Hi, maintenance crews keep asking us for a way to look inside big steel ducts and exhaust lines without sending a person in. I'd like a tethered camera rover. It drives in and sends live pictures, ahead and back along the way it came, to an ordinary laptop's network port. Radio is hopeless in steel. Aiming by hand before each run is fine.

It has to work in pipes from 600 mm bore up, and go in through a 450 x 350 mm access door. It should reach 80 m in, do at least 1 m/s on the level, turn on the spot on a flat duct floor, and last 4 hours of normal stop-and-look work. Customers want to put up to 6.5 kg of their own instruments on top. The rover itself should stay under 8 kg so one person can lift it. It must clear 20 mm weld beads and scale, and survive rolling off a 40 mm lip with nothing on top. The lines are shut down, cool and declared safe, but dusty, with splashes from puddles. No wading. Anyone at the door must be able to kill it by hand, and it must stop within a second if the link drops. If it dies in there, we drag it out by its cable.

We'd build about 20 a year, each to order for one customer, and most will want some small change or extra lead, so I don't want to be locked into a shape. Price is middle of the road: no luxury, but it can't come back broken. We're a small instrument workshop with no money for moulds, and one technician puts each rover together with hand tools.

## Design

I start with mass, because everything on the axles follows from it. My nominal figure for the bare rover is 6 kg, but adding up motors, battery, cameras and box brings me nearer 6.9 kg, so I use that for loads. With 6.5 kg on top, each of four wheels carries 13.4 x 9.81 / 4 = 33 N. For the 40 mm lip the rover is empty, 17 N a wheel. If the tyre gives 12 mm, the peak is about 150 N: 17 x (40 + 12) roughly equals half of 150 x 12. Four such peaks on 6.9 kg are about 87 m/s², and I apply that to the contents in any direction.

**Turning on the spot, and what it costs in torque**

Steered wheels can't turn on the spot without a lot of linkage, and tracks add belts and idlers that collect scale. I take four driven wheels and steer by the difference in speed between the sides. The wheels stand 200 mm apart lengthwise and 322 mm across. At a friction of 0.8 the drive force in a skid turn is 0.8 x 33 x sin 32° = 14 N, where tan 32° = 100/161. On a 62.5 mm radius that is 0.9 N m. A tyre slips at 0.8 x 33 x 0.0625 = 1.65 N m. The gearmotor is a 12 V, 200 rpm unit rated at 1 N m, and the driver's 6.5 A limit allows 2.3 N m, so the tyre slips before the motor stalls.

The tether is the other load. At an assumed 40 g/m and friction of 0.5, 80 m drags with 16 N. Rolling adds about 7 N. The motors give 4 x 1 / 0.0625 = 64 N at their rating. Bends multiply the drag, so that needs a trial.

The tyres are bought, 125 x 60 mm with foam inserts. The gearhead hangs 25.5 mm below the axle. Add 4 mm of air, 5 mm of floor and 2.4 mm of screw head, and 25.6 mm is left under the rover. A 100 mm tyre would leave 13 mm and foul the weld beads.

**Keeping the wheel off the gearhead**

The wheel's middle sits 56 mm out from the wall's inner face. A small spur gearhead takes perhaps 10 N sideways, so the wheel can't hang on its shaft. Each drive gets a milled aluminium block with two sealed 6801 bearings 14 mm apart, carrying a separate stub axle. The motor's flatted shaft enters a D-shaped socket in the stub with 0.1 mm of play, so it passes torque only.

With no outboard support the lever is harsh. The 150 N peak puts 150 x 69/14 = 740 N on the outer bearing, against a static rating near 1,040 N. At the end of the stub's neck fillet the moment is 150 x 48 = 7,200 N mm on a 5.98 mm diameter, or about 340 MPa. That calls for heat-treated 42CrMo4. A brass coupling carries a 12 mm hexagon, which drives the rim. I print the rims in nylon, since 80 a year don't pay for a mould.

**A box that can change with each order**

Two drives lie end to end across the box: 2 x (22 block + 24 gearhead + 50 can + 5 tags) = 202 mm inside 210 mm. That fixes a 220 mm body, and with a 21 mm gap and the tyres the rover is 382 mm wide.

A folded 2 mm aluminium box would weigh the same as 5 mm ABS sheet and be stiffer. It needs a press, though, and puts a conductor around open boards. I choose ABS, laser-cut and solvent-cemented. A customer's extra hole is then a change to a drawing. Tabs locate the sides in the floor. Screws go into brass inserts, nuts or metal parts, because threads cut in ABS wear out.

The 222 Wh battery lies across the middle, between two bulkheads that separate it from the motors. Foam and two straps hold it. The potted 12 V converter is bolted inside the front panel, 5 mm clear of the motor cans, and the box is longer in front to make room for it. Two shelves over the motors carry the drivers, controller and distribution board.

A 40 mm fan draws air from the deck through a foam ring under a hood. The air leaves through holes in the rear panel and two slots high in the right wall, with a splash baffle behind the slots.

**Seeing both ways**

One motorised pan-and-tilt head would cover everything, but it adds two driven axes and would be blind ahead while it looks behind. Hand aiming is allowed, so I buy three sealed network cameras. Two domes look forward, one free to be set on the wall or crown, and a bullet camera looks back for reversing out. A five-port switch on the deck joins them to the controller and the tether.

**Wires and the tether**

The aramid-reinforced tether enters low at the rear. A clamp bolted to the floor grips it between staggered ribs and bears against the rear panel when pulled. Dragging out a dead, loaded rover takes 13.4 x 9.81 x 0.8 = 105 N on a flat floor. The tether ends at a coupler inside, and a slack lead runs on to the switch, so the lid lifts off and unplugs. Each motor has its own fuse and driver. A red mushroom switch on the deck breaks the battery feed.

**Building it**

The box is cemented in a jig with the straps threaded. Converter, coupler and tether clamp follow. Motors go in from above with their blocks, and the axles are pushed in from outside and held by a spiral ring, so an axle can be changed without opening the box. Then come the battery, the two shelves (wired up once in place), the lid with its cameras, and last the wheels.

**Check against the request**

I call for changes below that the model that follows doesn't have yet; all of them hold up its release.

- Pictures ahead and back: met, over one network cable, with infrared lamps in all three cameras.
- 600 mm bore: met. The tyres ride on their shoulders, and the raised rear camera, about 275 mm up, reaches about 335 mm above the pipe's bottom, well below the crown.
- 450 x 350 mm door: to be checked again, since the brakes widen the box and the frame raises its top. As drawn the rover passes, at 382 mm wide and about 220 mm high, or 275 mm at the rear camera's worst tilt.
- 80 m reach: the data link is good for 100 m of solid copper, but only about 85 m of stranded tether; the link at full length and drag round bends are to be tested.
- 1 m/s: met on a flat floor. The motor loses 33 of its 200 rpm at 1 N m. The 23 N of tether and rolling drag takes 0.36 N m a wheel and leaves 188 rpm. That is 1.2 m/s on a flat floor and 1.1 m/s in a 600 mm pipe, where the tyres' shoulders roll on a radius of about 57 mm. With the tyres pressed by a full load it's about 1.06 m/s, too close on an assumed drag, so it has to be timed there and the gearing changed if it's slow.
- Turning on the spot: met on paper with the load centred. 0.9 N m and 0.1 N m of rolling just reach the rated 1 N m, and the driver allows 2.3 N m. An off-centre load can take a wheel past its rating for the length of the turn.
- 4 hours: missed on paper once the battery keeps a reserve. Electronics take 18 W. Driving half the time at about 50 W makes (18 + 25)/0.9 = 48 W, or 4.6 hours, before the brakes take their share. That drains a new pack flat; with a fifth kept back it's 3.7 hours, so it needs a larger battery. Continuous driving falls short.
- 6.5 kg on top: the drives carry it at 33 N a wheel, and spread over the lid it puts about 1 MPa on ABS that yields near 40, but fixing it is missed. The deck has no mount and little free space, so each customer's bracket has to be worked out. The rover needs one standard frame for them to bolt to, standing on the box's four corner posts; its screws and height have to be worked out against the load, tipping in a hard stop, the cameras' view, a hand's way to the stop switch and the 350 mm door.
- Under 8 kg: to be worked out again. It's about 6.9 kg as drawn, and the frame, relay, brakes, skid plate, larger battery and wider box must fit in the 1.1 kg left.
- 20 mm clearance: met, 25.6 mm under the screw heads, or about 23 mm with the tyres pressed by a full load.
- 40 mm lip: to be tested, since the 150 N rests on the tyre's give. With the tyres pressed 12 mm, the floor also comes 9 mm too low for the lip as the front wheels land, so it needs a skid plate.
- Dust and splashes: missed at the rear, to be tested elsewhere. The rear holes are open, four of them right over the drivers' boards, and need a splash hood outside, since the boards stand only 2 mm from the panel. The lid has no gasket, so it must not wade.
- Hand stop: met while the rover is within arm's reach. Further in, pulling the tether's plug has to stop it as a lost link does. Link loss: missed, and the hand stop further in with it. The controller shorts the motors after 0.5 s, which is still to be tested, but both stops hang on its program alone, so a watchdog relay must cut the supply to the drivers, and to the brakes I call for below, when the link or the program stops; the distribution board has to be redrawn for it.
- Dragging out: clamp grip to be tested, also over a 20 mm bead with the brakes on. In a 600 mm pipe the tyres wedge against the sloping wall, and the pull rises to about 130 N.
- Middle price: not costed, which has to be done before release. None of the parts we make needs a mould.
- One technician with hand tools: met, apart from a small press for the bearings and a hot tip for the inserts.
- Changes to order: met for an extra hole, missed for an extra lead. All five network ports and seven fused branches are taken, so the switch and distribution board need spare ones.

Some weak spots are left. There is no brake, so a stopped rover can creep on a slope. That one can't stay, since up to 13.4 kg could come down on whoever stands at the door: the motors need brakes that hold without power, but slip before a dragged wheel jams on a weld bead. The box has only 8 mm to spare across and released brakes draw current, so its width, the weight and the 4 hours have to be worked out again. There are no encoders, so the operator steers by picture. The rear camera sticks out almost 60 mm behind the tyres, and the camera leads lie tied on the deck, where they can snag. The frame has to guard both.

design.py (build123d, millimetres) builds the pieces and their assembly, and ends with product, the parts list, where each made piece names the folder of its shop programs. Its other words: bodies: what moves as one, the first standing still; joins: how the copies of a body hold; joints: a tree, each at 0 in the pose drawn; after: joints that move first; holds_by: the pair that keeps a setting, or hand, or load; stops: copies that meet at the end of a range; rolls: how it runs on the floor; cables: drawn only; order: each copy with the way it comes from, and how far; show: about six seconds of the product at work; along: threaded on before the wire is fixed; carries: the load of its use; yearly: how many are made in a year; spec: the ratings, loads, sizes and flows of such a product; drives: what moves each axis; tools: tool points with their payload; tolerances: datums, sizes and fits that matter, by piece. Part 1 of 3:

FILE: design.py
"""Tethered, skid-steered pipe inspection rover with three network cameras. x right, y forward, z up."""

from math import cos, radians, sin, tan

from build123d import *


# Box of cemented ABS sheet
SHEET = 5
BODY_W = 220
BODY_L = 310  # the longer overhang in front takes the converter
WALL_H = 95
CLEARANCE = 28
FLOOR_Z = CLEARANCE + SHEET
LID_Z = FLOOR_Z + WALL_H
DECK_Z = LID_Z + SHEET
INNER_X = BODY_W / 2 - SHEET
REAR_Y = -145  # inner faces of the end panels
FRONT_Y = REAR_Y + BODY_L - 2 * SHEET
MIDDLE_Y = (REAR_Y + FRONT_Y) / 2
TAB_W, TAB_PITCH, TAB_PLAY = 40, 100, 0.2  # tabs that locate the sides in the floor
POST_W, CLEAT_W = 10, 12  # square bars
POST_X, POST_PITCH, CLEAT_X = INNER_X - POST_W / 2, FRONT_Y - REAR_Y - POST_W, INNER_X - CLEAT_W / 2
DRAIN_D, DRAIN_PITCH = 4, 120  # a weep hole in each motor bay, which the straps' notches join to the battery's
INSERT_D, M4_INSERT_D, INSERT_L, INSERT_HOLE_DEPTH = 4, 5, 5, 7  # M3 and M4 heat-set inserts
M3_CLEAR, M4_CLEAR, M5_CLEAR, M3_WELL_D, M4_WELL_D = 3.6, 4.5, 5.5, 6.2, 8.6
EAR_T = 3  # what a bought unit has under the heads of its fixing screws
PRINT_PLAY, PRINT_WALL = 0.2, 1.6  # of sintered pieces

# Rear panel, heights above the ground
CARRIER_Z, CARRIER_PITCH = 92.5, 60
CARRIER = (74, 22)  # the plate inside that the two brass screws hold
SPARE_HOLES_Z, SPARE_HOLE_D = 82.5, 3
SPARE_HOLE_GRIDS = ((110, 42), (95, 24))
CENTRE_HOLE_D = 6
TETHER_Z, TETHER_HOLE_D, TETHER_D = 48, 8, 5.5
PATCH_HOLE_X, PATCH_HOLE_Z = 50, 122  # open to the top edge behind its lead, which lifts out with the lid
FEED_NOTCH_X, FEED_NOTCH_W, FEED_NOTCH_H = 70, 9, 4
WASHER_D, WASHER_BORE, WASHER_T = 16, 4.3, 1.5

# Front of the deck, above the tyres and out of their spray: stop switch and air intake
SWITCH_XY, SWITCH_BUSH_D, SWITCH_DEPTH, SWITCH_TAB_PITCH = (-68, 140), 19, 28, 10
BEZEL_D, BEZEL_H, STEM_D, BUTTON_D, BUTTON_H, BUTTON_STROKE = 24, 9, 12, 30, 11, 4
FAN_XY, FAN_W, FAN_T, FAN_PITCH, FAN_BOLT_D, FAN_HOLE_D = (-22, 132), 40, 10, 32, 3.4, 36  # 40 x 40 x 10 fan, holes 32
CURB_W, CURB_H, CURB_R, CURB_HUB_D, CURB_SPOKE_W, CURB_FLOOR = 42, 6, 5, 9, 2.5, 3
FILTER_T, FILTER_BORE, FILTER_SQUEEZE = 10, 32, 1
HOOD_W, HOOD_R, HOOD_ROOF, HOOD_GAP = 52, 9, 2, 4
HOOD_H = CURB_H + FILTER_T - FILTER_SQUEEZE + HOOD_ROOF

# Right wall between the wheels: charge socket and air outlet
CHARGE_Y, CHARGE_Z, CHARGE_BUSH_D, CHARGE_FLANGE_T, CHARGE_NOSE_L, CHARGE_DEPTH = 28, 112, 12, 2, 5, 13  # GX12, two poles
VENT_Y, VENT_Z, VENT_L, VENT_PITCH = -16, 105, 50, 10
BAFFLE_H, BAFFLE_DEPTH, BAFFLE_SILL, BAFFLE_FLANGE = 22, 9, 5, 5

# Wheel drive; along the axle, 0 is the inner face of the wall
WHEELBASE = 200
TYRE_D, TYRE_W = 125, 60
AXLE_Z = TYRE_D / 2
WHEEL_OUT = 56
SHAFT_D, SHAFT_FLAT, SHAFT_FLAT_L, SHAFT_PLAY = 6, 2.5, 12, 0.02
GEARHEAD_D, GEARHEAD_L, GEARHEAD_OFFSET = 37, 24, 7  # 37 mm gearhead: six M3 on a 31 mm circle
GEARHEAD_CIRCLE, GEARHEAD_TAP_DEPTH = 31, 4
BOSS_D, BOSS_H, MOTOR_SHAFT_L = 12, 6, 21.5  # such gearheads' shafts end 21 to 22 from the face
CAN_D, CAN_L, BRUSH_PITCH, BRUSH_TAG_L = 36, 50, 20, 5  # 545 motor
BLOCK_W, BLOCK_T, BLOCK_ABOVE, BLOCK_BELOW, BLOCK_R, BLOCK_HEEL_R = 39, 22, 17.5, 25.5, 6, 16  # bearing block
BLOCK_HOLE_D, BLOCK_TAP_AT, BLOCK_TAP_DEPTH, BLOCK_DRILL_DEPTH, BLOCK_PILOT_D, LEAD_IN = 3.4, 12, 7, 9, 12.05, 0.3
LIGHTENING = ((8, 17.5, 0), (7, 13.5, 11.3), (7, 13.5, -11.3), (5, -3, 15.5), (5, -3, -15.5))  # diameter and place of the block's lightening holes
NOSE_D, NOSE_L, NOSE_PLAY, NOSE_CHAMFER = 25, 6.5, 0.3, 0.5  # centres the block in the wall
BEARING_BORE, BEARING_D, BEARING_W, BEARING_GAP, END_FLOAT = 12, 21, 5, 9, 0.1  # a pair of 6801, seats k5 and H7
STUB_SEAT_D = BEARING_BORE + 0.005  # the middle of k5: the wheel's load runs round the inner rings, which must be tight
OUTER_SHOULDER_D, SHOULDER_STEP = 19, 0.5
CLIP_D, CLIP_T, CLIP_WALL, CLIP_GROOVE_W = 22, 1, 1.9, 1.1  # spiral ring in the DIN 472 groove of a 21 mm bore
SEAT_DEPTH = BLOCK_T - BOSS_H - SHOULDER_STEP
CLIP_Z = 2 * BEARING_W + BEARING_GAP + END_FLOAT - SEAT_DEPTH
STUB_OUT, STUB_D, STUB_NECK_AT, STUB_FILLET = 33, 14, 21, 2.5
STUB_L = SEAT_DEPTH + STUB_OUT
DRIVE_PLAY, DRIVE_DEPTH, DRIVE_DRILL_D, DRIVE_DRILL_DEPTH = 0.1, 11.5, 5.1, 17  # the stub's D-shaped socket floats on the motor's shaft
DRIVE_R, DRIVE_FLAT, MOUTH_D, MOUTH_L = (SHAFT_D + DRIVE_PLAY) / 2, SHAFT_FLAT + DRIVE_PLAY / 2, 6.5, 3.5
UNDERCUT_D = 7  # behind the D: the broach runs out and drops its chips there, and the shaft's end stands free in it
COUPLING_OUT, COUPLING_L, COUPLING_D = 21, 30, 11
HEX_AF, HEX_L, HEX_CHAMFER = 12, 6, 1  # 12 mm model-car wheel hexagon
COUPLING_BORE_DEPTH, BORE_DRILL_D, COUPLING_DRILL_DEPTH = 13.5, 5.8, 14.5
COUPLING_TAP_DEPTH, COUPLING_CHAMFER, GRUB_AT, GRUB_D, GRUB_L = 12, 0.5, 5, 3, 5

# Rim and tyre, about the wheel's middle plane
BEAD_R, BEAD_Z, RIM_WALL, RIM_FLANGE, RIM_LIP = 36, 26, 2, 2, 1
HUB_R, HUB_SOCKET, HUB_WEB, HUB_PLAY = 11, 5, 5, 0.3
SPOKES, SPOKE_W, SPOKE_T, SPOKE_DISH = 6, 7, 6, 20  # outer face of the rim
TREAD_DEPTH, CARCASS_T, TREAD_PITCHES = 2.5, 2.5, 18
CROWN_ANGLE, SHOULDER_R, SIDE_LUG_R = 15, 43, 42
TREAD_BLOCKS = (  # turn from the pitch line, then corners (round the tyre, across it)
    (0, ((1.7, 0.8), (0, 7.3), (5.6, 10.3), (3.8, 13.4), (-5, 9.7), (-2, 0.8))),
    (9, ((3.3, 0.8), (2.3, 5.7), (-0.8, 9.7), (-4, 8), (-1.6, 4.4), (-0.6, 0.8))),
    (-9, ((4.5, 15.4), (-0.5, 21), (4.5, 26.5), (4.5, 31), (0.5, 31), (0.5, 27.5), (-5, 21), (1, 13.2))),
)

# Battery bay, across the box between two bulkheads
BATTERY_W, BATTERY_L, BATTERY_H, PAD_T, BOARD_PAD_T = 58, 165, 64, 4, 3
BATTERY_Z = FLOOR_Z + PAD_T
SIDE_PAD_L, SIDE_PAD_T, SIDE_PAD_SQUEEZE, END_PAD_L, END_PAD_T, PAD_H = 96, 6, 1.5, 54, 10, 41
BAY_W = BATTERY_W + 2 * (SIDE_PAD_T - SIDE_PAD_SQUEEZE)
BULKHEAD_TAB_W, BULKHEAD_TAB_PITCH, BULKHEAD_WINDOW, BULKHEAD_WINDOW_PITCH = 24, 60, 24, 30
STRAP_W, STRAP_L, STRAP_T, STRAP_PITCH, STRAP_SLOT_Z = 20, 400, 1.5, 124, 65
STRAP_LAP = STRAP_L - 2 * (BAY_W + 2 * SHEET + PAD_T + BATTERY_H + STRAP_T)  # what the loop leaves of the strap's length

# Tether clamp, which stands against the rear panel
CLAMP_W, CLAMP_L, CLAMP_PITCH, CLAMP_CAP_H, CLAMP_GAP, NUT_SUNK = 30, 24, 18, 8.5, 1.5, 2.5
CLAMP_Y = REAR_Y + CLAMP_L / 2
RIB_D, RIB_BITE, RIB_PITCH = 3, 0.7, 8

# Shelves and boards
SHELF_Z = AXLE_Z + BLOCK_ABOVE
PILLAR_D, PILLAR_L, PILLAR_X, PILLAR_Y, PILLAR_TAP_DEPTH, PILLAR_DRILL_DEPTH = 8, SHELF_Z - FLOOR_Z, 83, 72, 8, 10
SHELF_W, SHELF_END, SHELF_R = 184, 144, 3
CARRIER_NOTCH, CONVERTER_NOTCH = (76, 44), (60, 22)
LEAD_SLOT_X, LEAD_SLOT_Y, LEAD_SLOT = 32, 106, (14, 7)
MAIN_FUSE_X, CHARGE_FUSE_X, FUSE_Y, FUSE_PITCH, FUSE_EAR_PITCH, FUSE_HOLDER_H, TAB_L = 51, 66, -67, 30, 50, 12, 8
PCB, SPACER_D, SPACER_BORE, SPACER_L = 1.6, 6, 3.2, 6
BOARD_Z = SHELF_Z + SHEET + SPACER_L
DRIVER_X, DRIVER_Y, CONTROLLER_XY, DISTRIBUTOR_XY, LOGIC_Y, BMS_TERMINAL_X = 65, 121, (-10, 66), (-15, -67), 109, 17
BOARD_HOLE_D, BOARD_MARGIN, BOARD_R, SHELF_LAND = 3.2, 4, 2, 8
DRIVER, CONTROLLER, DISTRIBUTOR, BMS, LOGIC_SUPPLY, SHUNT = (52, 44), (60, 130), (60, 112), (50, 90), (50, 24), (50, 18)
BRANCHES = ("rear left", "front left", "logic", "shunt", "front right", "cameras", "rear right")
BRANCH_Y, BRANCH_PITCH, BRANCH_X = -28, 12, 16
INLET_X, INLET_Y, SOCKET_PIN_HOLE_D = 4, -40, 2.7
DRIVER_SOCKET_X, DRIVER_SOCKET_PITCH, DRIVER_HEADER_X, HEADER_H = -14, 16, 22, 8
CONVERTER_W, CONVERTER_T, CONVERTER_BODY_W, CONVERTER_PITCH, CONVERTER_SLOT_W = 74, 32, 52, 64, 6.5  # the usual potted case, 74 x 74 x 32
CONVERTER_Z, CONVERTER_FINS, FIN_PITCH, FIN_GAP, FIN_H = 72, 8, 7, 4.5, 8
CONVERTER_LEADS = {"12 V plus": 4, "12 V minus": 9, "battery plus": 14, "battery minus": 19}  # x where they leave its top
COUPLER_W, COUPLER_L, COUPLER_H = 18, 34, 20
XT30 = (10.2, 5.2, 9, 7, 5)  # width, thickness, socket length, grip length, pin pitch
XT60 = (15.6, 8.2, 16, 8, 7.2)
PLUG_TIGHT = 0.04

# Network switch and plugs on the deck
HUB_BOX_W, HUB_BOX_L, HUB_BOX_H, HUB_BOX_X, HUB_BOX_Y = 66, 104, 23, -67, -73
PORT_Z, PORT_Y, PORT_PITCH, SUPPLY_PORT_Y = 13, -27, 15.5, -42
RJ45_W, RJ45_H, RJ45_IN, RJ45_OUT, RJ45_PLAY = 11.7, 7, 13, 19, 0.1  # 8P8C modular plug
BARREL_D, SMALL_BARREL_D, BARREL_L = 5.5, 3.5, 9  # 5.5 x 2.1 plugs carry 12 V, the 3.5 x 1.35 plug 5 V
MOULDING_D, PLUG_L, JACK_L, SPLITTER_L, SOCKET_D, SOCKET_L = 10, 24, 36, 38, 18, 40
GRIP_PITCH, GRIP_RINGS = 2.5, 4
MOULDED_IN = 8  # how far a lead runs into its moulding
TIE, SMALL_TIE, SPLICE_D, SPLICE_L = (19, 13.5), (7, 7), 7, 12
GROMMET_X, GROMMET_Y, GROMMET_HOLE_D = 14, -44, 16  # the uplink's way to the switch; its plug passes the hole

# The cameras are sealed catalogue units, drawn from outside. Their fronts are alike; 0 is the outside of the face
WINDOW_W, WINDOW_H, WINDOW_R, WINDOW_T, WINDOW_SUNK, WINDOW_LAP = 40, 24, 6, 1.5, 0.8, 2
LENS_D, LENS_MOUTH_D, LENS_ROOM, EMITTER_D, EMITTER_PITCH = 15, 10, 6, 7, 25
LEAD_D, UNIT_PLAY = 4, 0.05

# Bullet camera
FOOT_Y, FOOT_D, FOOT_RIM_H, FOOT_H, FOOT_TOP_D, FOOT_SCREW_R, SHELL_T = -111, 66, 7, 14, 34, 25, 2.4
SPIGOT_D, SPIGOT_HEAD_D, SPIGOT_HEAD_H, SWIVEL_T, COLLAR_D, COLLAR_H = 12, 16, 2, 7, 30, 4  # swivel of pan and roll
DOG_R, DOG_W, DOG_H, DOG_ANGLE, SWIVEL_RANGE = 11, 5, 3, 40, 140
KNUCKLE_Z, KNUCKLE_R, CHEEK_T, CHEEK_L, TILT_SCREW_D = 30, 10, 8, 16, 4
HEEL, TAIL_Z = KNUCKLE_Z - FOOT_H - COLLAR_H, CHEEK_L + COLLAR_H
BULLET_D, BULLET_L, BEZEL_L = 64, 103, 8
BULLET_TAIL = ((16, TAIL_Z), (17.5, TAIL_Z + SWIVEL_T), (22, 37), (28.5, 49), (32, 64))  # radius, distance from the knuckle
BROW_H, SCOOP_W, SCOOP_H, SCOOP_R, CREASE_Y, CREASE_H, FRAME_W, FRAME_H = 2, 52, 36, 13, 13, 0.6, 1, 0.6
BULLET_LEAD_X, BULLET_LEAD_Z, BULLET_TAB_W, SENSOR_Y = 19.5, 40, 9, 25
BULLET_TILT, BULLET_TILTS = 10, (0, 90)

# Dome cameras: the base is screwed down, the shroud turns on it, and the ball tilts in the shroud
DOMES = ((-62, 50, 8), (51, 100, -18))  # x, y, turn to the left
DOME_D, DOME_BASE_H, DOME_RIM_D, DOME_RIM_Z = 94, 12, 64, 59
BALL_D, BALL_Z, SNOUT_D, SNOUT_L, SNOUT_SEAM_Z = 66, 42, 54, 32, 26
BALL_SCREW_GRID, BALL_SCREW_Z, BALL_WELL_D = (24, 52), -8, 4.5
DOME_FACE_D, DOME_FACE_T, DOME_SOCKET_Z = 50, 10, 30
DOME_TILT, DOME_TILTS, DOME_PAN = 16, (10, 90), 170
TRACK_R, TRACK_H, BEAD_H, BEAD_W, LUG_H, DOME_MOUNT_R = 41, 3, 2, 0.5, 2, 34  # the shroud's lip snaps over the base's bead and runs under it
LEAD_WELL_Z, LEAD_WELL_D, LEAD_WELL_MOUTH_D, LEAD_LOOP_R = -14, 12, 46, 26  # room for the lead's bend and slack at every aim

UP = (Align.CENTER, Align.CENTER, Align.MIN)
DOWN = (Align.CENTER, Align.CENTER, Align.MAX)
SIDES = (-1, 1)


def grid(dx, dy, x=0, y=0):
    """The four corners of a rectangle."""
    return [(x + i * dx / 2, y + j * dy / 2) for j in SIDES for i in SIDES]


def ring(radius, count, start=0):
    return [(radius * cos(radians(start + k * 360 / count)), radius * sin(radians(start + k * 360 / count))) for k in range(count)]


def board_holes(size):
    return grid(size[0] - 2 * BOARD_MARGIN, size[1] - 2 * BOARD_MARGIN)


def facing(origin, z_dir, x_dir=None):
    """A place whose z axis points along z_dir."""
    return Plane(origin, x_dir or Vector(0, 0, 1).cross(Vector(z_dir)), z_dir).location


def spot(place, *point):
    return (place * Pos(*point)).position


def in_plan(places):
    return [(p.position.X, p.position.Y) for p in places]


# Places of the assemblies
FLIP = Rot(180, 0, 0)
WHEELS = {"rear left": (-1, -1), "rear right": (1, -1), "front left": (-1, 1), "front right": (1, 1)}
AXLES = [facing((i * INNER_X, j * WHEELBASE / 2, AXLE_Z), (i, 0, 0), (0, 0, -1)) for i, j in WHEELS.values()]
MOTOR_HOLES = [(GEARHEAD_OFFSET + x, y) for x, y in ring(GEARHEAD_CIRCLE / 2, 6, 30)]
BLOCK_TAPS, BLOCK_HOLES = [(-BLOCK_TAP_AT, j * BLOCK_TAP_AT) for j in SIDES], [h for h in MOTOR_HOLES if h[0] > 0]
STUBS = [a * Pos(0, 0, -SEAT_DEPTH) for a in AXLES]
POSTS, PILLARS = grid(2 * POST_X, POST_PITCH, y=MIDDLE_Y), grid(2 * PILLAR_X, 2 * PILLAR_Y)
SPARE_HOLES = [h for size in SPARE_HOLE_GRIDS for h in grid(*size, y=SPARE_HOLES_Z)]
REAR = facing((0, REAR_Y, 0), (0, -1, 0))
FRONT = facing((0, FRONT_Y, 0), (0, 1, 0))
CARRIER_AT = facing((0, REAR_Y, CARRIER_Z), (0, 1, 0))
CARRIER_HOLES = [(i * CARRIER_PITCH / 2, 0) for i in SIDES]
CONVERTER_AT = FRONT * Pos(0, CONVERTER_Z)
CONVERTER_HOLES = [(i * CONVERTER_PITCH / 2, 0) for i in SIDES]
CHARGE_AT = facing((INNER_X, CHARGE_Y, CHARGE_Z), (1, 0, 0))
SWITCH_AT, FAN_AT, INTAKE_AT = Pos(*SWITCH_XY, LID_Z), Pos(*FAN_XY, LID_Z), Pos(*FAN_XY, DECK_Z)
FAN_HOLES = grid(FAN_PITCH, FAN_PITCH)
DRIVERS = [Pos(i * DRIVER_X, j * DRIVER_Y, BOARD_Z) * Rot(0, 0, 90 - 90 * i) for i, j in WHEELS.values()]
DISTRIBUTOR_AT = Pos(*DISTRIBUTOR_XY, BOARD_Z) * Rot(0, 0, -90)
CONTROLLER_AT = Pos(*CONTROLLER_XY, BOARD_Z) * Rot(0, 0, 90)
LOGIC_AT, SHUNT_AT = Pos(0, LOGIC_Y, BOARD_Z), CARRIER_AT * Pos(0, 0, SHEET + SPACER_L)
BMS_AT = Pos(0, 0, BATTERY_Z + BATTERY_H + BOARD_PAD_T) * Rot(0, 0, -90)
FUSES_AT = [Pos(x, FUSE_Y, SHELF_Z + SHEET) * Rot(0, 0, 90) for x in (MAIN_FUSE_X, CHARGE_FUSE_X)]
FUSE_MOUNTS = [p * Pos(i * FUSE_EAR_PITCH / 2, 0) for p in FUSES_AT for i in SIDES]
REAR_BOARDS = [*((p, DRIVER) for p in DRIVERS[:2]), (DISTRIBUTOR_AT, DISTRIBUTOR)]
FRONT_BOARDS = [*((p, DRIVER) for p in DRIVERS[2:]), (CONTROLLER_AT, CONTROLLER), (LOGIC_AT, LOGIC_SUPPLY)]
REAR_MOUNTS, FRONT_MOUNTS, SHUNT_MOUNTS = ([p * Pos(h) for p, size in boards for h in board_holes(size)] for boards in (REAR_BOARDS, FRONT_BOARDS, [(SHUNT_AT, SHUNT)]))
BOARD_MOUNTS = REAR_MOUNTS + FRONT_MOUNTS + SHUNT_MOUNTS
BRANCH_SOCKETS = [Pos(BRANCH_X, BRANCH_Y + k * BRANCH_PITCH, PCB + XT30[2]) for k in range(len(BRANCHES))]
SOCKET_PINS = [(x + i * pitch / 2, y) for x, y, pitch in [(INLET_X, INLET_Y, XT60[4]), *((BRANCH_X, p.position.Y, XT30[4]) for p in BRANCH_SOCKETS)] for i in SIDES]
MOTOR_TERMINAL, DRIVER_SOCKET = (Pos(DRIVER_SOCKET_X, j * DRIVER_SOCKET_PITCH / 2, PCB + XT30[2]) * Rot(0, 0, 90) for j in SIDES)
INLET = facing((INLET_X, -DISTRIBUTOR[1] / 2, PCB + XT60[1] / 2), (0, -1, 0))
BMS_INLET = facing((0, BMS[1] / 2, PCB + XT60[1] / 2), (0, 1, 0))
CONTROLLER_PORT = facing((0, -CONTROLLER[1] / 2, PCB + 6), (0, -1, 0))
COUPLER_AT = Pos(COUPLER_W / 2 - INNER_X, 0, SHELF_Z)
COUPLER_PORTS = [facing((0, j * COUPLER_L / 2, COUPLER_H / 2), (0, j, 0)) for j in SIDES]
HUB_BOX_AT = Pos(HUB_BOX_X, HUB_BOX_Y, DECK_Z)
PORTS = [facing((-HUB_BOX_W / 2, PORT_Y + k * PORT_PITCH, PORT_Z), (-1, 0, 0)) for k in range(5)]
SUPPLY_PORT = facing((-HUB_BOX_W / 2, SUPPLY_PORT_Y, PORT_Z), (-1, 0, 0))
FOOT_AT = Pos(0, FOOT_Y, DECK_Z)
KNUCKLE_AT = FOOT_AT * Pos(0, 0, KNUCKLE_Z) * Rot(90 - BULLET_TILT, 0, 0)
DOMES_AT = [Pos(x, y, DECK_Z) * Rot(0, 0, 180 + turn) for x, y, turn in DOMES]
BALLS_AT = [p * Pos(0, 0, BALL_Z) * Rot(90 - DOME_TILT, 0, 0) for p in DOMES_AT]
FACES_AT = [KNUCKLE_AT * Pos(0, 0, BULLET_L), *(p * Pos(0, 0, SNOUT_L) for p in BALLS_AT)]
FOOT_SCREWS, DOME_MOUNTS = ring(FOOT_SCREW_R, 3, 90), ring(DOME_MOUNT_R, 3, 30)
FOOT_MOUNTS = [*(FOOT_AT * Pos(h) for h in FOOT_SCREWS), *(p * Pos(h) for p in DOMES_AT for h in DOME_MOUNTS)]
PAN_SWIVEL, ROLL_SWIVEL = Pos(0, 0, FOOT_H), Pos(0, 0, TAIL_Z) * FLIP

# Places of the mouldings in the tied bundle; z points out of the mouth, or toward the tails
JACKS = [facing((-104, -27, 187), (-28, -15, -16)), facing((-93, -40, 186), (-30, -15, -17)), facing((-5, -58, 180), (30, -9, -16))]
SPLITTERS = [facing(top, (-36, 6, 14)) for top in ((-18, -14, 197), (-26, -27, 192), (-22, -41, 188))]
SOCKETS = [facing((50, y, DECK_Z + SOCKET_D / 2 + 1), (1, 0, 0)) for y in (-22, -2, 18)]
TIES = [facing((-134, -30, 171), (12, 14, 12)), facing((-52, 6, 207), (1, 0, 0)), facing((31, -3, 178), (30, -8, -16)), facing((58, -13, 163), (30, -6, -8)),
        facing((44, -8, 170), (18, -8, -11))]
TIES += [TIES[0] * Pos(0, 0, -4) * Rot(0, 0, 180), TIES[1] * Pos(0, 0, -4) * Rot(0, 0, 180)]  # second ties at the left and on top
SMALL_TIES = [facing((36, -134, 143), (-1, -12, 1)) * Rot(0, 0, -40), facing((62, -158, 132), (10, 0, -7)) * Rot(0, 0, 150),
              facing((-67, -66, 161), (1, 0, 0)), facing((97, -64, 148.4), (54, -14, -23)) * Rot(0, 0, 160)]
SPLICE_AT = facing((-91, -62, DECK_Z + HUB_BOX_H + SPLICE_D / 2), (1, 0, 0))


# The box
def make_floor():
    with BuildPart() as floor:
        with BuildSketch():
            with Locations((0, MIDDLE_Y)):
                Rectangle(BODY_W, BODY_L)
            with GridLocations(BODY_W - SHEET, TAB_PITCH, 2, 2):
                Rectangle(SHEET, TAB_W + TAB_PLAY, mode=Mode.SUBTRACT)
            with GridLocations(BULKHEAD_TAB_PITCH, BAY_W + SHEET, 2, 2):  # filled by the bulkheads' tabs and their cement
                Rectangle(BULKHEAD_TAB_W + TAB_PLAY, SHEET + TAB_PLAY, mode=Mode.SUBTRACT)
        extrude(amount=SHEET)
        with Locations(*POSTS, *PILLARS, *((i * CLAMP_PITCH / 2, CLAMP_Y) for i in SIDES)):
            Hole(M3_CLEAR / 2)
        with GridLocations(0, DRAIN_PITCH, 1, 2):
            Hole(DRAIN_D / 2)
    return floor.part


def side_wall():
    """Drawn lying: x along the rover, y up from the floor's top."""
    with BuildPart(mode=Mode.PRIVATE) as side:
        with BuildSketch():
            with Locations((MIDDLE_Y, 0)):
                Rectangle(BODY_L, WALL_H, align=(Align.CENTER, Align.MIN))
            with GridLocations(TAB_PITCH, 0, 2, 1):
                Rectangle(TAB_W, SHEET, align=(Align.CENTER, Align.MAX))
        extrude(amount=SHEET)
        with Locations(*((i * WHEELBASE / 2, AXLE_Z - FLOOR_Z) for i in SIDES)):
            Hole((NOSE_D + NOSE_PLAY) / 2)
            with Locations(*((across, -down) for down, across in BLOCK_TAPS + BLOCK_HOLES)):
                Hole(M3_CLEAR / 2)
    return side.part


def make_side_panel():
    """The left wall."""
    return side_wall()


def make_service_panel():
    """The right wall, with the charge socket and the air's way out, both high and between the wheels."""
    wall = side_wall()
    with BuildPart() as side:
        add(wall)
        with Locations((CHARGE_Y, CHARGE_Z - FLOOR_Z)):
            Hole(CHARGE_BUSH_D / 2 + 0.15)
        with BuildSketch(), Locations((VENT_Y, VENT_Z - FLOOR_Z)), GridLocations(0, VENT_PITCH, 1, 2):
            SlotOverall(VENT_L, SHEET)
        extrude(amount=SHEET, mode=Mode.SUBTRACT)
    return side.part


def make_rear_panel():
    """Drawn lying, seen from outside: y is the height above the ground."""
    with BuildPart() as panel:
        with BuildSketch():
            with Locations((0, FLOOR_Z + WALL_H / 2)):
                Rectangle(2 * INNER_X, WALL_H)
            with Locations((FEED_NOTCH_X, LID_Z)):
                RectangleRounded(FEED_NOTCH_W, 2 * FEED_NOTCH_H, 1.5, mode=Mode.SUBTRACT)
            with Locations((PATCH_HOLE_X, LID_Z)):
                SlotCenterToCenter(2 * (LID_Z - PATCH_HOLE_Z), CENTRE_HOLE_D, rotation=90, mode=Mode.SUBTRACT)
        extrude(amount=SHEET)
        with Locations((0, CARRIER_Z)), Locations(*CARRIER_HOLES):
            Hole(M4_CLEAR / 2)
        with Locations(*((0, CARRIER_Z + j * CARRIER_PITCH / 2) for j in SIDES)):
            Hole(CENTRE_HOLE_D / 2)
        with Locations(*SPARE_HOLES):
            Hole(SPARE_HOLE_D / 2)
        with Locations((0, TETHER_Z)):
            Hole(TETHER_HOLE_D / 2)
    return panel.part


def make_front_panel():
    """The face that meets water and stones is closed; the converter's screws fill its two holes"""
    with BuildPart() as panel:
        with BuildSketch(), Locations((0, FLOOR_Z + WALL_H / 2)):
            Rectangle(2 * INNER_X, WALL_H)
        extrude(amount=SHEET)
        with Locations((0, CONVERTER_Z)), Locations(*CONVERTER_HOLES):
            Hole(M5_CLEAR / 2)
    return panel.part


def make_lid():
    with BuildPart() as lid:
        with BuildSketch(), Locations((0, MIDDLE_Y)):
            Rectangle(BODY_W, BODY_L)
        extrude(amount=SHEET)
        with Locations(*POSTS):
            Hole(M3_CLEAR / 2)
        with Locations(*in_plan(FOOT_MOUNTS)):
            Hole(M4_INSERT_D / 2)
        with Locations((GROMMET_X, GROMMET_Y)):
            Hole(GROMMET_HOLE_D / 2)
        with Locations(SWITCH_XY):
            Hole(SWITCH_BUSH_D / 2 + 0.15)
        with Locations(FAN_XY):
            Hole(FAN_HOLE_D / 2)
            with Locations(*FAN_HOLES):
                Hole(M3_CLEAR / 2)
    return lid.part


def make_bulkhead():
    """Shuts the battery off from the motors, takes its thrust and anchors its straps. Drawn lying: y up from the floor's top."""
    with BuildPart() as bulkhead:
        with BuildSketch():
            Rectangle(2 * INNER_X, PILLAR_L, align=(Align.CENTER, Align.MIN))
            with GridLocations(BULKHEAD_TAB_PITCH, 0, 2, 1):
                Rectangle(BULKHEAD_TAB_W, SHEET, align=(Align.CENTER, Align.MAX))
            for top in (PAD_T, STRAP_SLOT_Z - FLOOR_Z):
                with Locations((0, top)), GridLocations(STRAP_PITCH, 0, 2, 1):
                    Rectangle(STRAP_W + 2, SHEET, align=(Align.CENTER, Align.MAX), mode=Mode.SUBTRACT)
            with Locations((0, PAD_T + PAD_H / 2)), GridLocations(BULKHEAD_WINDOW_PITCH, 0, 3, 1):  # lightening windows, which the side pad closes
                RectangleRounded(BULKHEAD_WINDOW, BULKHEAD_WINDOW, SHEET, mode=Mode.SUBTRACT)
        extrude(amount=SHEET)
    return bulkhead.part


def shelf_plate(end, boards, notch):
    """Lies on a bulkhead and two bearing blocks, drawn down on two pillars. A window under each large board lets the fan's air to the motors."""
    with BuildPart(mode=Mode.PRIVATE) as plate:
        with BuildSketch() as plan:
            with Locations((0, end * (SHELF_END + BAY_W / 2) / 2)):
                Rectangle(SHELF_W, SHELF_END - BAY_W / 2)
            with Locations((0, end * (SHELF_END - notch[1] / 2))):
                Rectangle(*notch, mode=Mode.SUBTRACT)
            fillet(plan.vertices(), SHELF_R)
            for place, size in boards:
                if min(size) > 4 * SHELF_LAND:
                    with Locations(Pos(0, 0, -BOARD_Z) * place):
                        RectangleRounded(*(side - 2 * SHELF_LAND for side in size), SHELF_R, mode=Mode.SUBTRACT)
        extrude(amount=SHEET)
        with Locations(*((x, y) for x, y in PILLARS if y * end > 0)):
            Hole(M3_CLEAR / 2)
        with Locations(*in_plan(p * Pos(h) for p, size in boards for h in board_holes(size))):
            Hole(INSERT_D / 2)
    return plate.part


def make_shelf():
    """The rear shelf, notched for the shunt regulator and the motors' leads."""
    plate = shelf_plate(-1, REAR_BOARDS, CARRIER_NOTCH)
    with BuildPart() as shelf:
        add(plate)
        with Locations(*in_plan(FUSE_MOUNTS)):
            Hole(INSERT_D / 2)
    return shelf.part


def make_front_shelf():
    """Notched for the converter."""
    plate = shelf_plate(1, FRONT_BOARDS, CONVERTER_NOTCH)
    with BuildPart() as shelf:
        add(plate)
        with BuildSketch(), Locations(*((i * LEAD_SLOT_X, LEAD_SLOT_Y) for i in SIDES)):
            SlotOverall(*LEAD_SLOT, rotation=90)  # for the motors' leads
        extrude(amount=SHEET, mode=Mode.SUBTRACT)
    return shelf.part


def make_shunt_carrier():
    """Lies inside the rear panel on the two brass screws, and holds the shunt regulator upright by the panel's open holes."""
    with BuildPart() as carrier:
        with BuildSketch():
            RectangleRounded(*CARRIER, SHELF_R)
        extrude(amount=SHEET)
        with Locations(*CARRIER_HOLES):
            Hole(M4_INSERT_D / 2)
        with Locations(*board_holes(SHUNT)):
            Hole(INSERT_D / 2)
    return carrier.part


def drilled(d, depth):
    """A blind hole with its 118 degree point, down from z = 0."""
    with BuildPart(mode=Mode.PRIVATE) as hole:
        with BuildSketch(Plane.XZ):
            Polygon((0, 0), (0, -depth - d / 2 / tan(radians(59))), (d / 2, -depth), (d / 2, 0), align=None)
        revolve()
    return hole.part


def make_corner_post():
    hole = drilled(INSERT_D, INSERT_HOLE_DEPTH)
    with BuildPart() as post:
        Box(POST_W, POST_W, WALL_H, align=UP)
        with Locations(Pos(0, 0, WALL_H), FLIP):
            add(hole, mode=Mode.SUBTRACT)
    return post.part


def make_cleat():
    with BuildPart() as cleat:
        Box(CLEAT_W, CLEAT_W, BAY_W)
    return cleat.part


def make_shelf_pillar():
    core = drilled(2.5, PILLAR_DRILL_DEPTH)
    with BuildPart() as pillar:
        Cylinder(PILLAR_D / 2, PILLAR_L, align=UP)
        chamfer(pillar.edges().filter_by(GeomType.CIRCLE), LEAD_IN)
        with Locations(Pos(0, 0, PILLAR_L), FLIP):
            add(core, mode=Mode.SUBTRACT)
            Cylinder(1.5, PILLAR_TAP_DEPTH, align=DOWN, mode=Mode.SUBTRACT)  # M3
    return pillar.part


def make_load_washer():
    with BuildPart() as washer:
        Cylinder(WASHER_D / 2, WASHER_T, align=UP)
        chamfer(washer.edges().filter_by(GeomType.CIRCLE).sort_by(Axis.Z)[-1], LEAD_IN)
        Hole(WASHER_BORE / 2)
    return washer.part


def foam_pad(length, width, thickness):
    with BuildPart() as pad:
        with BuildSketch():
            RectangleRounded(length, width, 3)
        extrude(amount=thickness)
    return pad.part


def make_battery_pad():
    return foam_pad(BATTERY_L, BATTERY_W, PAD_T)


def make_side_pad():
    return foam_pad(SIDE_PAD_L, PAD_H, SIDE_PAD_T)


def make_end_pad():
    """Gives way to a pack that is up to 10 mm longer."""
    return foam_pad(END_PAD_L, PAD_H, END_PAD_T)


def make_intake_curb():
    """Keeps the deck's water out of the fan's hole, and carries the filter and the hood; the fan's screws pass through it."""
    with BuildPart() as curb:
        with BuildSketch():
            RectangleRounded(CURB_W, CURB_W, CURB_R)
            Circle(FAN_HOLE_D / 2, mode=Mode.SUBTRACT)
            with PolarLocations(0, 2, angular_range=180):
                Rectangle(CURB_W, CURB_SPOKE_W)
            Circle(CURB_HUB_D / 2)
        extrude(amount=CURB_H)
        with Locations((0, 0, CURB_H)):
            Hole(INSERT_D / 2)
            with Locations(*FAN_HOLES):
                CounterBoreHole(M3_CLEAR / 2, M3_WELL_D / 2, CURB_H - CURB_FLOOR)
    return curb.part


def make_intake_filter():
    """A ring of open-cell foam between curb and hood, through which the air goes inward."""
    with BuildPart() as foam:
        with BuildSketch():
            RectangleRounded(CURB_W, CURB_W, CURB_R)
            Circle(FILTER_BORE / 2, mode=Mode.SUBTRACT)
        extrude(amount=FILTER_T)
    return foam.part


def make_intake_hood():
    """Its skirt hangs below the curb's top, so the air must rise to the filter; it comes off by one screw of its own. z = 0 is the deck."""
    ceiling, rib_from, rib_to = HOOD_H - HOOD_ROOF, CURB_W / 2 + PRINT_PLAY, HOOD_W / 2
    with BuildPart() as hood:
        with BuildSketch(Plane.XY.offset(HOOD_GAP)):
            RectangleRounded(HOOD_W, HOOD_W, HOOD_R)
        extrude(amount=HOOD_H - HOOD_GAP)
        fillet(hood.edges().group_by(Axis.Z)[-1], HOOD_ROOF)
        with BuildSketch():
            RectangleRounded(HOOD_W - 2 * PRINT_WALL, HOOD_W - 2 * PRINT_WALL, HOOD_R - PRINT_WALL)
        extrude(amount=ceiling, mode=Mode.SUBTRACT)
        with BuildSketch(Plane.XZ) as rib:  # stands on the deck and centres the hood on the curb
            Polygon((rib_from + 1, 0), (rib_to, 0), (rib_to, ceiling), (rib_from, ceiling), (rib_from, 1), align=None)
        foot = extrude(rib.sketch, amount=PRINT_WALL, both=True, mode=Mode.PRIVATE)
        with PolarLocations(0, 4):
            add(foot)
        with Locations((0, 0, CURB_H)):
            Cylinder(CURB_HUB_D / 2, ceiling - CURB_H, align=UP)
        Hole(M3_CLEAR / 2)
    return hood.part


def make_vent_baffle():
    """A pocket behind the outlet slots that is open only at the top: what splashes in runs out again over its sloping sill.
    z = 0 lies on the wall, y = 0 is the lower slot's edge."""
    with BuildPart() as baffle:
        with BuildSketch(), Locations((0, -BAFFLE_FLANGE)):
            Rectangle(VENT_L + 2 * BAFFLE_FLANGE, BAFFLE_H + BAFFLE_FLANGE, align=(Align.CENTER, Align.MIN))
        extrude(amount=PRINT_WALL)
        for wall, mode in ((PRINT_WALL, Mode.ADD), (0, Mode.SUBTRACT)):
            with BuildSketch(Plane.YZ):
                Polygon((-2 * wall, 0), (BAFFLE_H, 0), (BAFFLE_H, BAFFLE_DEPTH + wall), (BAFFLE_SILL - wall, BAFFLE_SILL + wall), align=None)
            extrude(amount=VENT_L / 2 + wall, both=True, mode=mode)
    return baffle.part


def clamp_block(height, ribs):
    """Half of the tether clamp, up from its split face. The halves stay apart when tight, and their ribs stand in turn, so the tether snakes between them."""
    with BuildPart(mode=Mode.PRIVATE) as block:
        with BuildSketch(Plane.XY.offset(CLAMP_GAP / 2)):
            RectangleRounded(CLAMP_W, CLAMP_L, 3)
            with GridLocations(CLAMP_PITCH, 0, 2, 1):
                Circle(M3_CLEAR / 2, mode=Mode.SUBTRACT)
        extrude(amount=height - CLAMP_GAP / 2)
        Cylinder(TETHER_D / 2, CLAMP_L, rotation=(90, 0, 0), mode=Mode.SUBTRACT)
        with Locations((0, 0, (TETHER_D + RIB_D) / 2 - RIB_BITE)), GridLocations(0, RIB_PITCH, 1, ribs):
            Cylinder(RIB_D / 2, TETHER_D, rotation=(0, 90, 0))
    return block.part


def make_tether_saddle():
    return clamp_block(TETHER_Z - FLOOR_Z, 3)


def make_tether_cap():
    block = clamp_block(CLAMP_CAP_H, 2)
    with BuildPart() as cap:
        add(block)
        with BuildSketch(Plane.XY.offset(CLAMP_CAP_H)), GridLocations(CLAMP_PITCH, 0, 2, 1):
            RegularPolygon(2.75 + PRINT_PLAY, 6, major_radius=False)  # holds the M3 nut
        extrude(amount=-NUT_SUNK, mode=Mode.SUBTRACT)
    return cap.part


# The wheel drive
def make_bearing_block():
    """Its two bearings take the wheel's load and moment, and go in from outside, up to a shoulder; z = 0 lies on the wall."""
    core = drilled(2.5, BLOCK_DRILL_DEPTH)
    with BuildPart() as block:
        with BuildSketch() as plan:
            with Locations((-BLOCK_ABOVE, 0)):
                Rectangle(BLOCK_ABOVE + BLOCK_BELOW, BLOCK_W, align=(Align.MIN, Align.CENTER))
            fillet(plan.vertices().group_by(Axis.X)[0], BLOCK_R)
            fillet(plan.vertices().group_by(Axis.X)[-1], BLOCK_HEEL_R)
        extrude(amount=-BLOCK_T)
        Cylinder(NOSE_D / 2, NOSE_L, align=UP)
        chamfer(block.edges().group_by(Axis.Z)[-1], NOSE_CHAMFER)
        with Locations((0, 0, NOSE_L)):
            CounterBoreHole(BLOCK_PILOT_D / 2, BEARING_D / 2, NOSE_L + SEAT_DEPTH)
            Hole(OUTER_SHOULDER_D / 2, NOSE_L + SEAT_DEPTH + SHOULDER_STEP)
        mouths = block.edges().filter_by(GeomType.CIRCLE).filter_by(lambda e: e.is_closed and e.radius < CLIP_D / 2).group_by(Axis.Z)
        chamfer(mouths[0] + mouths[-1], LEAD_IN)
        with Locations((0, 0, CLIP_Z)):
            Cylinder(CLIP_D / 2, CLIP_GROOVE_W, align=UP, mode=Mode.SUBTRACT)
        with Locations(*BLOCK_HOLES):
            Hole(BLOCK_HOLE_D / 2)
        for d, x, y in LIGHTENING:
            with Locations((x, y)):
                Hole(d / 2)
        with Locations(*BLOCK_TAPS):
            add(core, mode=Mode.SUBTRACT)
            Cylinder(1.5, BLOCK_TAP_DEPTH, align=DOWN, mode=Mode.SUBTRACT)  # M3
    return block.part


def stub_profile(stock=0):
    """Radius and length of the stub axle's outside from the motor's end, with stock on the bearing seats: up to its neck's fillet, and on from there."""
    seat, tip = STUB_SEAT_D / 2 + stock, (SHAFT_D - SHAFT_PLAY) / 2
    inner, outer = BEARING_W, BEARING_W + BEARING_GAP
    return ([(seat - LEAD_IN - stock, 0), (seat, LEAD_IN + stock), (seat, inner), (STUB_D / 2, inner), (STUB_D / 2, outer), (seat, outer),
             (seat, STUB_NECK_AT - LEAD_IN - stock), (seat - LEAD_IN - stock, STUB_NECK_AT), (tip + STUB_FILLET, STUB_NECK_AT)],
            [(tip, STUB_NECK_AT + STUB_FILLET), (tip, STUB_L - 0.5), (tip - 0.5, STUB_L)])


def make_stub_axle():
    """The motor's flat drives it through a D-shaped socket, whose play keeps the wheel's load off the gearhead; z = 0 is the motor's end."""
    (journal, neck), pilot, mouth = stub_profile(), drilled(DRIVE_DRILL_D, DRIVE_DRILL_DEPTH), drilled(MOUTH_D, MOUTH_L)
    with BuildPart() as stub:
        with BuildSketch(Plane.XZ):
            with BuildLine():
                Polyline(*neck, (0, STUB_L), (0, 0), *journal)
                TangentArc(journal[-1], neck[0], tangent=(-1, 0))
            make_face()
        revolve()
        with Locations(FLIP):
            add(pilot, mode=Mode.SUBTRACT)
            add(mouth, mode=Mode.SUBTRACT)
        Cone(MOUTH_D / 2 + LEAD_IN, 0, MOUTH_D / 2 + LEAD_IN, align=UP, mode=Mode.SUBTRACT)
        with Locations((0, 0, DRIVE_DEPTH)):
            Cylinder(UNDERCUT_D / 2, DRIVE_DRILL_DEPTH - DRIVE_DEPTH, align=UP, mode=Mode.SUBTRACT)
        with BuildSketch():
            Circle(DRIVE_R)
            with Locations((-DRIVE_FLAT, 0)):
                Rectangle(SHAFT_D, SHAFT_D, align=(Align.MAX, Align.CENTER), mode=Mode.SUBTRACT)
        extrude(amount=DRIVE_DEPTH, mode=Mode.SUBTRACT)
        with Locations((-SHAFT_FLAT, 0, STUB_L)):
            Box(SHAFT_D, SHAFT_D, SHAFT_FLAT_L, align=(Align.MAX, Align.CENTER, Align.MAX), mode=Mode.SUBTRACT)
    return stub.part


def make_coupling():
    bore = drilled(BORE_DRILL_D, COUPLING_DRILL_DEPTH)
    corner_r, c = HEX_AF / 2 / cos(radians(30)), COUPLING_CHAMFER
    with BuildPart() as coupling:
        with BuildSketch():
            RegularPolygon(HEX_AF / 2, 6, major_radius=False)
        extrude(amount=COUPLING_L)
        with BuildSketch(Plane.XZ):
            Polygon((0, 0), (COUPLING_D / 2 - c, 0), (COUPLING_D / 2, c), (COUPLING_D / 2, COUPLING_L - HEX_L), (corner_r + 0.1, COUPLING_L - HEX_L),
                    (corner_r + 0.1, COUPLING_L - HEX_CHAMFER - 0.1), (corner_r - HEX_CHAMFER, COUPLING_L), (0, COUPLING_L), align=None)
        revolve(mode=Mode.INTERSECT)
        with Locations(FLIP):
            add(bore, mode=Mode.SUBTRACT)
            CounterSinkHole(SHAFT_D / 2, SHAFT_D / 2 + LEAD_IN, COUPLING_BORE_DEPTH, 90)
        with Locations((0, 0, COUPLING_L)):
            CounterBoreHole(3.3 / 2, 2, COUPLING_TAP_DEPTH)  # M4 for the wheel screw
        with Locations((0, 0, GRUB_AT)):
            Cylinder(GRUB_D / 2, HEX_AF, rotation=(0, 90, 0), mode=Mode.SUBTRACT)  # M3, both sides
    return coupling.part


def make_rim():
    bore_r, end = BEAD_R - RIM_WALL, BEAD_Z + RIM_WALL
    with BuildPart() as rim:
        with BuildSketch(Plane.XZ):
            Polygon((HUB_R - 1, -2), (bore_r + 1, SPOKE_DISH - 2), (bore_r + 1, SPOKE_DISH - 2 + SPOKE_T), (HUB_R - 1, SPOKE_T - 2), align=None)
        revolve()
        with BuildSketch(), PolarLocations(0, SPOKES):
            Rectangle(BEAD_R, SPOKE_W, align=(Align.MIN, Align.CENTER))
        extrude(amount=end, both=True, mode=Mode.INTERSECT)
        with BuildSketch(Plane.XZ):
            Polygon((bore_r, -end), (BEAD_R, -end), (BEAD_R + RIM_LIP, -end + 1), (BEAD_R + RIM_LIP, -BEAD_Z), (BEAD_R, -BEAD_Z), (BEAD_R, BEAD_Z),
                    (BEAD_R + RIM_FLANGE, BEAD_Z), (BEAD_R + RIM_FLANGE, end), (bore_r, end), align=None)
            Polygon((0, -HUB_WEB - HUB_SOCKET), (HUB_R, -HUB_WEB - HUB_SOCKET), (HUB_R, SPOKE_T), (5.5, SPOKE_T), (5.5, 0), (0, 0), align=None)
        revolve()
        with BuildSketch(Plane.XY.offset(-HUB_WEB)):
            RegularPolygon((HEX_AF + HUB_PLAY) / 2, 6, major_radius=False)
        extrude(amount=-HUB_SOCKET, mode=Mode.SUBTRACT)
        chamfer(rim.edges().filter_by(GeomType.LINE).filter_by(lambda e: abs(e.center().Z + HUB_WEB + HUB_SOCKET) < 0.01), 0.5)
        Hole(M4_CLEAR / 2)
    return rim.part


def tyre_body(crown_r, half_w, foot_r, foot_z):
    """A crowned ring with round shoulders, whose side walls run in to (foot_r, foot_z)."""
    with BuildPart(mode=Mode.PRIVATE) as body:
        with BuildSketch(Plane.XZ):
            with BuildLine():
                crown = CenterArc((0, 0), crown_r, -CROWN_ANGLE, 2 * CROWN_ANGLE)
                TangentArc(crown @ 1, (SHOULDER_R, half_w), tangent=crown % 1)
                TangentArc(crown @ 0, (SHOULDER_R, -half_w), tangent=-(crown % 0))
                Polyline((SHOULDER_R, half_w), (foot_r, foot_z), (foot_r, -foot_z), (SHOULDER_R, -half_w))
            make_face()
        revolve()
    return body.part

def tyre_room():
    return tyre_body(TYRE_D / 2 - TREAD_DEPTH - CARCASS_T, TYRE_W / 2 - 2 - CARCASS_T, BEAD_R, BEAD_Z - CARCASS_T - 0.5)


def make_tyre():
    envelope = tyre_body(TYRE_D / 2, TYRE_W / 2, SIDE_LUG_R, TYRE_W / 2)
    carcass = tyre_body(TYRE_D / 2 - TREAD_DEPTH, TYRE_W / 2 - 2, BEAD_R, BEAD_Z)
    room = tyre_room()
    with BuildPart() as pitch:  # three blocks, and the same three turned half round
        for turn, corners in TREAD_BLOCKS:
            for way in SIDES:
                with BuildSketch(Plane.YZ.rotated((0, 0, way * turn)).offset(SIDE_LUG_R - 2)):
                    Polygon(*((way * a, -way * b) for a, b in corners[::-1]), align=None)
                extrude(amount=TYRE_D / 2, dir=Vector(1, 0, 0).rotate(Axis.Z, way * turn))
    with BuildPart() as tyre:
        with PolarLocations(0, TREAD_PITCHES):
            add(pitch.part)
        add(envelope, mode=Mode.INTERSECT)
        with BuildSketch(Plane.XZ), Locations((TYRE_D / 2 - TREAD_DEPTH, 0)):
            Rectangle(TREAD_DEPTH, 0.7)  # the mould's seam
        revolve()
        add(carcass)
        add(room, mode=Mode.SUBTRACT)
    return tyre.part


def make_tyre_foam():
    return tyre_room()


def make_gearmotor():
    """z = 0 is the gearhead's face, on the output axis."""
    rear = -GEARHEAD_L - CAN_L
    with BuildPart() as motor:
        with Locations((GEARHEAD_OFFSET, 0)):
            Cylinder(GEARHEAD_D / 2, GEARHEAD_L, align=DOWN)
            Cylinder(CAN_D / 2, -rear, align=DOWN)
        fillet(motor.edges().filter_by(GeomType.CIRCLE).group_by(Axis.Z)[0], 1.5)
        Cylinder(BOSS_D / 2, BOSS_H, align=UP)
        chamfer(motor.edges().filter_by(GeomType.CIRCLE).group_by(Axis.Z)[-1], LEAD_IN)
        with Locations((GEARHEAD_OFFSET, 0, rear)):
            Cylinder(5, 3, align=DOWN)
            with GridLocations(0, BRUSH_PITCH, 1, 2):
                Box(4, 0.8, BRUSH_TAG_L, align=DOWN)
        with Locations((GEARHEAD_OFFSET, 0, rear + 7)), PolarLocations(CAN_D / 2, 4, 45):
            Box(3, 9, 3.5, mode=Mode.SUBTRACT)  # vents
        with Locations(*MOTOR_HOLES):
            Cylinder(1.5, GEARHEAD_TAP_DEPTH, align=DOWN, mode=Mode.SUBTRACT)
        Cylinder(SHAFT_D / 2 + 0.02, GEARHEAD_L, mode=Mode.SUBTRACT)
    return motor.part


def make_output_shaft():
    with BuildPart() as shaft:
        with Locations((0, 0, MOTOR_SHAFT_L)):
            Cylinder((SHAFT_D - SHAFT_PLAY) / 2, MOTOR_SHAFT_L + GEARHEAD_L / 2 - 0.1, align=DOWN)
        chamfer(shaft.edges().filter_by(GeomType.CIRCLE).sort_by(Axis.Z)[-1], 0.5)
        with Locations((-SHAFT_FLAT, 0, MOTOR_SHAFT_L)):
            Box(SHAFT_D, SHAFT_D, SHAFT_FLAT_L, align=(Align.MAX, Align.CENTER, Align.MAX), mode=Mode.SUBTRACT)
    return shaft.part


# The cameras; each looks along +z, with +y up
def window_seat():
    """The bevel, the window's rebate and the lens's room, to be cut from a camera's face."""
    with BuildPart(mode=Mode.PRIVATE) as seat:
        for z, grow in ((0, WINDOW_LAP), (-WINDOW_SUNK, 0)):
            with BuildSketch(Plane.XY.offset(z)):
                RectangleRounded(WINDOW_W + 2 * grow, WINDOW_H + 2 * grow, WINDOW_R + grow)
        loft()
        for depth, grow in ((WINDOW_SUNK + WINDOW_T, 0), (LENS_ROOM, -WINDOW_LAP)):
            with BuildSketch():
                RectangleRounded(WINDOW_W + 2 * grow, WINDOW_H + 2 * grow, WINDOW_R + grow)
            extrude(amount=-depth)
    return seat.part


def make_bullet_face():
    r, seat = BULLET_D / 2, window_seat()
    with BuildPart() as face:
        with BuildSketch(Plane.XZ) as profile:
            Polygon((0, BROW_H), (0, -BEZEL_L), (r - LEAD_IN, -BEZEL_L), (r, LEAD_IN - BEZEL_L), (r, BROW_H + 1), (r - 2, BROW_H + 1), (r - 3, BROW_H), align=None)
            fillet(profile.vertices().group_by(Axis.Y)[-1], 0.7)
        revolve()
        with BuildSketch(Plane.XY.offset(BROW_H)):
            RectangleRounded(SCOOP_W, SCOOP_H, SCOOP_R)
        with BuildSketch():
            RectangleRounded(WINDOW_W + 2 * WINDOW_LAP, WINDOW_H + 2 * WINDOW_LAP, WINDOW_R + WINDOW_LAP)
        loft(mode=Mode.SUBTRACT)
        with BuildSketch(Plane.XY.offset(BROW_H)):  # the brow ends in a crease that runs out to the rim
            Circle(r - 3.5)
            with Locations((0, CREASE_Y)):
                Rectangle(BULLET_D, r, align=(Align.CENTER, Align.MIN), mode=Mode.SUBTRACT)
        extrude(amount=-CREASE_H, mode=Mode.SUBTRACT)
        add(seat, mode=Mode.SUBTRACT)
        with BuildSketch(Plane.XY.offset(-WINDOW_SUNK)):  # raised frame round the window
            RectangleRounded(WINDOW_W + 2 * FRAME_W, WINDOW_H + 2 * FRAME_W, WINDOW_R + FRAME_W)
            RectangleRounded(WINDOW_W, WINDOW_H, WINDOW_R, mode=Mode.SUBTRACT)
        extrude(amount=WINDOW_SUNK + FRAME_H)
        with Locations((0, SENSOR_Y, BROW_H)):
            Hole(1.3, BROW_H + 1)  # light sensor's pit
        with Locations((0, -r)):
            Box(BULLET_TAB_W + 2 * UNIT_PLAY, 4 + 2 * UNIT_PLAY, 3 * BEZEL_L, mode=Mode.SUBTRACT)  # for the housing's tab
    return face.part


def make_dome_face():
    seat = window_seat()
    with BuildPart() as face:
        Cylinder(DOME_FACE_D / 2, DOME_FACE_T, align=DOWN)
        chamfer(face.edges().filter_by(GeomType.CIRCLE).sort_by(Axis.Z)[-1], 0.5)
        add(seat, mode=Mode.SUBTRACT)
    return face.part


def make_window():
    with BuildPart() as window:
        with BuildSketch():
            RectangleRounded(WINDOW_W, WINDOW_H, WINDOW_R)
        extrude(amount=WINDOW_T)
    return window.part


def make_lens():
    """What shows behind the window: the lens in its ring, and an infrared emitter's reflector on each side."""
    top, inset = LENS_ROOM - WINDOW_SUNK - WINDOW_T - 0.2, WINDOW_LAP + UNIT_PLAY
    with BuildPart() as lens:
        with BuildSketch():
            RectangleRounded(WINDOW_W - 2 * inset, WINDOW_H - 2 * inset, WINDOW_R - inset)
        extrude(amount=top - 1)
        with GridLocations(EMITTER_PITCH, 0, 2, 1), Locations((0, 0, top - 1)):
            Cone(EMITTER_D / 4, EMITTER_D / 2, 1.5, align=DOWN, mode=Mode.SUBTRACT)
        Cylinder(LENS_D / 2, top, align=UP)
        with BuildSketch(Plane.XZ):
            with BuildLine():
                Polyline((3.5, top - 1.5), (LENS_MOUTH_D / 2, top - 0.8), (LENS_MOUTH_D / 2, top), (0, top), (0, top - 0.6))
                TangentArc((0, top - 0.6), (3.5, top - 1.5), tangent=(1, 0))
            make_face()
        revolve(mode=Mode.SUBTRACT)
    return lens.part


def sector(radius, width, height, angle):
    """A stretch of a ring, centred on +y, down from z = 0: a swivel's stop dog, or the groove in which it runs."""
    with BuildPart(mode=Mode.PRIVATE) as stretch:
        with BuildSketch(Plane.XZ.rotated((0, 0, 90 - angle / 2))), Locations((radius, 0)):
            Rectangle(width, height, align=(Align.CENTER, Align.MAX))
        revolve(revolution_arc=angle)
    return stretch.part


def swivel_spigot(play=0, angle=DOG_ANGLE):
    """A headed spigot and its stop dog, down from z = 0; with play and a wider angle, the room for them."""
    dog = sector(DOG_R, DOG_W + 2 * play, DOG_H + play, angle)
    with BuildPart(mode=Mode.PRIVATE) as spigot:
        Cylinder(SPIGOT_D / 2 + play, SWIVEL_T, align=DOWN)
        with Locations((0, 0, -SWIVEL_T)):
            Cylinder(SPIGOT_HEAD_D / 2 + play, SPIGOT_HEAD_H + play, align=DOWN)
        add(dog)
    return spigot.part


def swivel_collar():
    spigot = swivel_spigot()
    with BuildPart(mode=Mode.PRIVATE) as collar:
        Cylinder(COLLAR_D / 2, COLLAR_H, align=UP)
        fillet(collar.edges().filter_by(GeomType.CIRCLE).sort_by(Axis.Z)[-1], 0.5)
        add(spigot)
    return collar.part


def swivel_room():
    return swivel_spigot(UNIT_PLAY, 2 * SWIVEL_RANGE + DOG_ANGLE)


def make_bullet_foot():
    """Screwed down from the camera's side, through three wells."""
    r, top_r, room = FOOT_D / 2, FOOT_TOP_D / 2, swivel_room()
    with BuildPart() as foot:
        with BuildSketch(Plane.XZ) as profile:
            Polygon((0, 0), (r, 0), (r, FOOT_RIM_H), (top_r, FOOT_H), (0, FOOT_H), align=None)
            fillet(profile.vertices().filter_by(lambda v: abs(v.X - r) + abs(v.Y - FOOT_RIM_H) < 0.01), 3)
        revolve()
        with BuildPart(mode=Mode.SUBTRACT):
            with BuildSketch(Plane.XZ):
                Polygon((0, 0), (r - SHELL_T, 0), (r - SHELL_T, FOOT_RIM_H - 2), (top_r - 0.5, FOOT_H - SHELL_T - 1), (top_r - 0.5, FOOT_H - SWIVEL_T),
                        (0, FOOT_H - SWIVEL_T), align=None)
            revolve()
            with Locations(*FOOT_SCREWS):
                Cylinder(M4_WELL_D / 2 + 2, FOOT_H, align=UP, mode=Mode.SUBTRACT)
        with Locations((0, 0, FOOT_H)), Locations(*FOOT_SCREWS):
            CounterBoreHole(M4_CLEAR / 2, M4_WELL_D / 2, FOOT_H - EAR_T)
        with Locations(PAN_SWIVEL):
            add(room, mode=Mode.SUBTRACT)
    return foot.part


def make_bullet_post():
    """Turns in the foot and carries one cheek of the tilt joint; z = 0 is the deck."""
    collar = swivel_collar()
    with BuildPart() as post:
        with Locations(PAN_SWIVEL):
            add(collar)
        with BuildSketch(Plane.YZ), Locations((0, KNUCKLE_Z)):
            Circle(KNUCKLE_R)
            Rectangle(2 * KNUCKLE_R, HEEL, align=(Align.CENTER, Align.MAX))
            Circle(TILT_SCREW_D / 2 + UNIT_PLAY, mode=Mode.SUBTRACT)
        extrude(amount=-CHEEK_T)
    return post.part


def make_bullet_knuckle():
    """The other cheek: its two flats land on the post's collar, level and upright. The origin is on the tilt axis."""
    collar = swivel_collar()
    with BuildPart() as knuckle:
        with Locations(ROLL_SWIVEL):
            add(collar)
        with BuildSketch(Plane.YZ) as cheek:
            with Locations((0, -HEEL)):
                Rectangle(2 * HEEL, HEEL + CHEEK_L, align=(Align.CENTER, Align.MIN))
            fillet(cheek.vertices().group_by(Axis.Y)[0].sort_by(Axis.X)[-1], 1)
            fillet(cheek.vertices().group_by(Axis.Y)[0].sort_by(Axis.X)[0], HEEL + 4)
            Circle(TILT_SCREW_D / 2, mode=Mode.SUBTRACT)  # M4
        extrude(amount=CHEEK_T)
    return knuckle.part
